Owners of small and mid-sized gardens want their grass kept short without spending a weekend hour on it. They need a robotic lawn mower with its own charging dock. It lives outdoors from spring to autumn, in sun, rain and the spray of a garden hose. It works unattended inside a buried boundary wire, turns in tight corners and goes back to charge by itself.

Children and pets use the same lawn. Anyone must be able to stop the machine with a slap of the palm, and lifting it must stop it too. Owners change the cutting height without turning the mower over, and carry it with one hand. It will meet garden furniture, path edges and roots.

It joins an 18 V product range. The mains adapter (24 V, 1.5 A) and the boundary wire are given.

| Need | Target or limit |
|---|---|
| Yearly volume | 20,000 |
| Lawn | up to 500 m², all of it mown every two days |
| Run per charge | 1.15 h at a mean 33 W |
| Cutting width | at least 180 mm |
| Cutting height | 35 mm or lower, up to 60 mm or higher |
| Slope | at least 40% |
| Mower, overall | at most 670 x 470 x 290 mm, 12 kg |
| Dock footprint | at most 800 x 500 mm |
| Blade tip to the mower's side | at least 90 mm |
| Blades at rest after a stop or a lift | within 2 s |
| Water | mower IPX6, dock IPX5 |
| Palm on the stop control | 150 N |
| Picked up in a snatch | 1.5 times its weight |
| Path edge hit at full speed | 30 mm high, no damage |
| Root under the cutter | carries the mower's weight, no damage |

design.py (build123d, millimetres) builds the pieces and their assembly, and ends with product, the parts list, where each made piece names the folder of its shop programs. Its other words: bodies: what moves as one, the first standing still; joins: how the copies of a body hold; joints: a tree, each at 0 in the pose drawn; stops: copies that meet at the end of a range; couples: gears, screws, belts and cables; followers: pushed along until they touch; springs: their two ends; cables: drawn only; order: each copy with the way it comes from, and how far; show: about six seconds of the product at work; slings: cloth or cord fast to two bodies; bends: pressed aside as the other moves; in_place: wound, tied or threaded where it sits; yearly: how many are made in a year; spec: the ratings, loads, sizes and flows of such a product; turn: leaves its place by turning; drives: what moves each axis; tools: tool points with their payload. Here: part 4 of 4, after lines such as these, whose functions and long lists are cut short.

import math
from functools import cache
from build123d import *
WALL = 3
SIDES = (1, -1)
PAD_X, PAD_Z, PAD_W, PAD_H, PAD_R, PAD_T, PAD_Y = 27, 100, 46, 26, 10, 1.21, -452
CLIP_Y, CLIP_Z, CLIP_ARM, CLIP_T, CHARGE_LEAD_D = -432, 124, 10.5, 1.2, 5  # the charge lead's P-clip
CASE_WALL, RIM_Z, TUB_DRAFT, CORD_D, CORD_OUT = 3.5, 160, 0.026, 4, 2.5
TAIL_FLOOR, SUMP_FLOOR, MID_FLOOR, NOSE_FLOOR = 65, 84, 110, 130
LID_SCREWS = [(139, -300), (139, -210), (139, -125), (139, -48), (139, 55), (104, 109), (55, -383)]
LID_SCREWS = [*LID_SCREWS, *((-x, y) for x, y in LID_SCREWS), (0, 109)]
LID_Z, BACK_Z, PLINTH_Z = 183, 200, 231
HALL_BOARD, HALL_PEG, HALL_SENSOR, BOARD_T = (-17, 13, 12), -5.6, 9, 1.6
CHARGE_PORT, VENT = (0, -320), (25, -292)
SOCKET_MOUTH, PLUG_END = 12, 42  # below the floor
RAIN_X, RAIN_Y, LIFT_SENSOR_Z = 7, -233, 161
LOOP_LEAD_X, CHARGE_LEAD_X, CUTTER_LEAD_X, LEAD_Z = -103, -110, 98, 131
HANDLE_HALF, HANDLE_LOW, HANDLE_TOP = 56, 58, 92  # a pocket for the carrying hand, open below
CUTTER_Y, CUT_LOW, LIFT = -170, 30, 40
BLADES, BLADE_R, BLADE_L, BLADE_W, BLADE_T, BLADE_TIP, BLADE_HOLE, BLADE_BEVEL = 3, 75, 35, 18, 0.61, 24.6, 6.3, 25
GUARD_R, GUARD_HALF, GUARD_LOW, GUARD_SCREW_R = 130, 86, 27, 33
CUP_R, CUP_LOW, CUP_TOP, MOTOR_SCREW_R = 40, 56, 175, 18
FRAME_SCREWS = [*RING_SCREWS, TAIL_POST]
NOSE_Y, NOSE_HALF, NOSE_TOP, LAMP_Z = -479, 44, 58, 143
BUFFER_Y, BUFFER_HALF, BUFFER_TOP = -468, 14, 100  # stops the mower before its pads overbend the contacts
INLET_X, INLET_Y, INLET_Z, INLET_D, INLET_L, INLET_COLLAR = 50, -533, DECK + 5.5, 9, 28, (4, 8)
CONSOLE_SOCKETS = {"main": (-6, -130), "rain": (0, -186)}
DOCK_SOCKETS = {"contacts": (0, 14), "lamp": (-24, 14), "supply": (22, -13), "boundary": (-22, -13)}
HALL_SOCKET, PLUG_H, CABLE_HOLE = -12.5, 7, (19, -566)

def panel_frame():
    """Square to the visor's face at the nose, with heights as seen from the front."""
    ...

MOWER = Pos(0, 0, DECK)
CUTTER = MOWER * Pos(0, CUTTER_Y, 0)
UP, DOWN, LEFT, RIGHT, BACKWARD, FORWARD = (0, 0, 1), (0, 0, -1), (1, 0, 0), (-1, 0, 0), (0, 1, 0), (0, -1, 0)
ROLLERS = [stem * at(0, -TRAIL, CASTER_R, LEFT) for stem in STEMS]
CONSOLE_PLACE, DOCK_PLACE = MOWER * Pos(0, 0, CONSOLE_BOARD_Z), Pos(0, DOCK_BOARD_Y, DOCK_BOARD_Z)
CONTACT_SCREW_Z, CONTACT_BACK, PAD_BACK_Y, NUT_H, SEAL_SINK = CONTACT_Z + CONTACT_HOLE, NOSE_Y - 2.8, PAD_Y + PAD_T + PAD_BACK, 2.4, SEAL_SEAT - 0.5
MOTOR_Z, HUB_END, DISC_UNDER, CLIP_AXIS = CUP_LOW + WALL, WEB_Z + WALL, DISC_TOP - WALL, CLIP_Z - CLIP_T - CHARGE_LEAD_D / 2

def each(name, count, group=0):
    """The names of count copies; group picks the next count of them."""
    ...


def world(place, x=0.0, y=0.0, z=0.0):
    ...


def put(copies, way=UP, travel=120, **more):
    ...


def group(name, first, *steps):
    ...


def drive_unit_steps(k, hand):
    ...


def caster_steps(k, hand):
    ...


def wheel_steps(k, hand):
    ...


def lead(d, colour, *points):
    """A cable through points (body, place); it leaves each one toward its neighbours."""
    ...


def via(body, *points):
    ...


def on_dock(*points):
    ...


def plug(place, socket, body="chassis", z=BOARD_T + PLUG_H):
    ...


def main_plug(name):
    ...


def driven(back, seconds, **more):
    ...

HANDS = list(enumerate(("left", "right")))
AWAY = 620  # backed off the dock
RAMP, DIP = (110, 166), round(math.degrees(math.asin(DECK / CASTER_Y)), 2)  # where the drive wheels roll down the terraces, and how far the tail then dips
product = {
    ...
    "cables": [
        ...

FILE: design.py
        *(lead(1.5, "white", *via("chassis", (side * RAIN_X, RAIN_Y + 12, PLINTH_Z - CASE_WALL - 1), (side * 6, -214, 221), (side * 2, -200, 221)), plug(CONSOLE_PLACE, (side, CONSOLE_SOCKETS["rain"][1]), z=-4)) for side in SIDES),
        *(lead(2, colour, *via("shell", (side * (PAD_X - 10.5), PAD_BACK_Y + NUT_H + 1, PAD_Z), (side * 8, -444, PAD_Z + 6), (side * 2, -444, CLIP_Z - 8), (side, CLIP_Y - 6, CLIP_AXIS))) for side, colour in zip(SIDES, ("red", "black"))),
        lead(CHARGE_LEAD_D, "black", *via("shell", (0, CLIP_Y - 6, CLIP_AXIS), (0, CLIP_Y + 6, CLIP_AXIS), (0, -404, CLIP_AXIS - 4)),
             *via("chassis", (0, -378, 92), (0, -356, 68), (0, -336, 64), (0, CHARGE_PORT[1] - 2, 75), (*CHARGE_PORT, NOSE_FLOOR - PLUG_END))),
        lead(4, "black", *via("chassis", (*CHARGE_PORT, NOSE_FLOOR + 10), (-5, CHARGE_PORT[1] + 3, 153), (-24, -306, 160), (-50, -288, 155), (-94, -262, 146), *((CHARGE_LEAD_X, y, LEAD_Z) for y in (-220, -190, -150, -120)),
                  (-104, -76, 146), (-84, -46, 160), (-62, -36, 165)), main_plug("charge")),
        *(lead(2, colour, *on_dock((side * (PAD_X - 10.5), CONTACT_BACK - NUT_H - 1, CONTACT_SCREW_Z), (side * 10, -496, 49), (side * 5, -509, 58), (side * 3, -511, 74), (side * 2, -519, 81)),
               plug(DOCK_PLACE, (side * 1.3, DOCK_SOCKETS["contacts"][1]), "dock")) for side, colour in zip(SIDES, ("red", "black"))),
        *(lead(1.2, colour, *on_dock((side * 1.25, -509, LAMP_Z), (side * 1.25 - 2, -515, LAMP_Z - 4), (side - 7, -511, 110), (side - 11, -509, 66), (side - 17, -509, 60),
                                     (side - 23, -510, 68), (side - 24, -514, 78), (side - 24, -522, 78)),  # with a drip loop behind the baffle
               plug(DOCK_PLACE, (DOCK_SOCKETS["lamp"][0] + side, DOCK_SOCKETS["lamp"][1]), "dock", BOARD_T)) for side, colour in zip(SIDES, ("red", "black"))),
        *(lead(2, colour, *on_dock((side * 22 + out * 2.5, -555, 64), (side * 21.5 + out * 2, -564, 60), (side * CABLE_HOLE[0] + out, CABLE_HOLE[1], 44),
                                   (side * CABLE_HOLE[0] + out, CABLE_HOLE[1], 30), (side * 23 + out * 1.3, -554, INLET_Z), (side * 38, INLET_Y - 2 - side * out * 1.3, INLET_Z), (side * INLET_X, INLET_Y - side * out * 1.3, INLET_Z)))
          for side, colours in zip(SIDES, (("red", "black"), ("green", "green"))) for out, colour in zip(SIDES, colours))],
    "order": [
        {"put": ["Dock plate-1"]},
        group("tower", "Dock tower-1", put(each("Dock contact", 2), BACKWARD, 20), put(each("Contact screw", 2), BACKWARD, 50), put(each("Contact nut", 2), FORWARD, 20),
              put(each("Contact tag", 2), FORWARD, 20), put(each("Contact nut", 2, 1), FORWARD, 20), put("Dock lamp-1", FORWARD), put(["Supply socket-1", "Boundary socket-1"], DOWN, 20),
              put(each("Dock grommet", 2), UP, 20), put("Dock board-1"), put(each("Dock board screw", 4)), put("Dock hood-1", UP, 150), put(each("Hood screw", 2), FORWARD, 30)),
        put("@tower"), put(each("Tower screw", 4), DOWN, 40),
        group("mower", "Tub-1",
              group("cutter", "Lift frame-1", put(["Lift motor-1", "Lift shaft-1"], DOWN, 60), put(each("Lift motor screw", 2)),
                    group("lead screw", "Lead screw-1", put(["Thrust bearing outer ring-1", "Thrust bearing inner ring-1"], UP, 70), put("Thrust circlip-1", UP, 70)),
                    put("@lead screw"), put(each("Keeper screw", 2)), put(each("Guide rod", 2)), put("Rod screw-1", DOWN, 30), put("Hall board-5"), put("Hall board screw-5"),
                    group("carrier", "Carrier-1", put(["Guide bush-1", "Guide bush-3"], UP, 20), put(["Guide bush-2", "Guide bush-4", "Home magnet-1"], DOWN, 130), put("Cutter seal-1", UP, 140),
                          put(each("Cutter screw seal", 4), UP, 140), put(["Cutter motor-1", "Cutter shaft-1"], UP, 160), put(each("Cutter motor screw", 4), DOWN, 40)),
                    put("@carrier", UP, 200), put("Rod screw-2", DOWN, 30), put("Lead nut-1"), put(each("Nut screw", 2)), put(each("Stop washer", 2)), put(each("Stop screw", 2)),
                    put("Bellows-1", DOWN, 130), {"put": ["Bellows band-1"], "in_place": "tied"}),
              put("@cutter", UP, 140), put(each("Frame screw", 2 * len(FRAME_SCREWS))),
              *(step for k, hand in HANDS for step in (*drive_unit_steps(k, hand), *caster_steps(k, hand))),
              put(each("Fitting seal", 2), DOWN, 150), put(["Charge socket-1", "Vent-1"], DOWN, 150), put(each("Locknut", 2)), put(["Main board-1", "Loop board-1", *each("Hall board", 2)]),
              put([*each("Main board screw", 4), *each("Loop board screw", 2), *each("Hall board screw", 2)]), put("Lid seal-1"),
              group("lid", "Lid-1", put(each("Rain pin seal", 2), UP, 20), put(each("Rain pin", 2), UP, 20), put(each("Rain tag", 2), DOWN, 80), put(each("Rain nut", 2), DOWN, 80),
                    put(each("Hall board", 2, 1), DOWN, 50), put(each("Hall board screw", 2, 1), DOWN, 50),
                    put(each("Shell post", 4), UP, 60), put(each("Post screw", 8), UP, 60), put("Console gasket-1", UP, 20),
                    group("console", "Console pod-1", put("Keypad-1", UP, 20), put("Window-1", UP, 20), put(each("Button seal", 2), UP, 20), put(each("Spring shim", 2), UP, 20), put(each("Stop spring", 2), UP, 20),
                          put("Stop button-1", UP, 20), put("Button yoke-1", DOWN, 30), put(each("Button screw", 2), DOWN, 30),
                          group("console board", "Console board-1", *(put([f"Stop switch-{n}", f"Switch plunger-{n}"], UP, 20) for n in (1, 2))), put("@console board", DOWN, 20)),
                    put("@console", UP, 20), put(each("Pod screw", 4), DOWN)),
              put("@lid"), put(each("Lid screw", len(LID_SCREWS))),
              group("pack", "Battery-1", put("Battery pad-1", UP, 20)), put("@pack", DOWN), put("Battery gasket-1", DOWN), put("Battery cover-1", DOWN), put(each("Cover screw", 4), DOWN),
              put("Guard-1", DOWN), put(each("Guard screw", 4), DOWN), put("Disc shim-1", DOWN), put("Disc hub-1", DOWN), put("Disc washer-1", DOWN), put("Disc hub screw-1", DOWN),
              group("disc", "Disc-1", put(each("Blade insert", BLADES), DOWN, 20), put(each("Blade", BLADES), DOWN, 20), put(each("Blade screw", BLADES), DOWN, 20)),
              put("@disc", DOWN), put(each("Disc screw", 3), DOWN),
              *(step for k, hand in HANDS for step in wheel_steps(k, hand)), put("Rear panel-1", BACKWARD, 50), put(each("Panel screw", 4), BACKWARD, 60),
              group("shell", "Shell-1", put("Visor-1"), put(each("Visor screw", 4), DOWN, 200), put("Visor panel-1", panel_frame()[0].z_dir), put("Surround-1"), put(each("Surround screw", 6), DOWN, 220),
                    group("bumper", "Bumper-1", *(step for n in (1, 2) for step in (group(f"pad {n}", f"Charge pad-{n}", put(f"Pad stud-{n}", FORWARD, 20)), put(f"@pad {n}", FORWARD, 30))),
                          put(each("Pad nut", 2), BACKWARD, 200), put(each("Pad tag", 2), BACKWARD, 200), put(each("Pad nut", 2, 1), BACKWARD, 200)),
                    put("@bumper", FORWARD, 200), put(each("Bumper screw", 4), DOWN, 80), put("Lead clip-1", DOWN, 80), put("Clip screw-1", DOWN, 90),
                    put([*each("Ball stud", 4), *each("Bump magnet", 2)], DOWN, 200)),
              put("@shell", UP, 230), put("Charge plug-1", DOWN, 130)),
        put("@mower", BACKWARD, AWAY)],
    "show": [
        {"light": True, "seconds": 0.3},
        driven(RAMP[0], 0.6, lift=10), driven(RAMP[1], 0.3, lift=16), driven(430, 1.3, lift=LIFT),
        driven(430, 1, lift=20, disc=720),
        driven(RAMP[1], 1.5, lift=10, disc=2160), driven(RAMP[0], 0.3, lift=8, disc=2340), driven(0, 0.7, lift=0, disc=2520)],
    # 10.7 kg for the mower and 2.25 kg for the dock. The mower is IPX6; the dock is IPX5, on 24 V; neither is rated for dust
    "spec": {"grams": 12950, "volts": 18, "watts": 35, "ip": 6, "run_hours": 1.15,
             # a palm on the stop button, a caster against a 30 mm step at full speed, the drives' peak thrust against the dock's buffer,
             # the mower snatched up by its handle, and its weight on the guard when that rides onto a root
             "loads": [{"joint": "stop button", "newtons": 150}, {"on": "Caster wheel-1", "newtons": 130, "way": list(BACKWARD), "at": world(ROLLERS[0])},
                       {"on": "Dock tower-1", "newtons": 105, "way": list(FORWARD), "at": [0, BUFFER_Y, 85]},
                       {"on": "Rear panel-1", "newtons": 160, "way": list(BACKWARD), "at": world(MOWER, 0, 130, HANDLE_LOW + 12)},
                       {"on": "Guard-1", "newtons": 105, "way": list(UP), "at": world(CUTTER, 0, -GUARD_SCREW_R, CUP_LOW - WALL)}]},
}
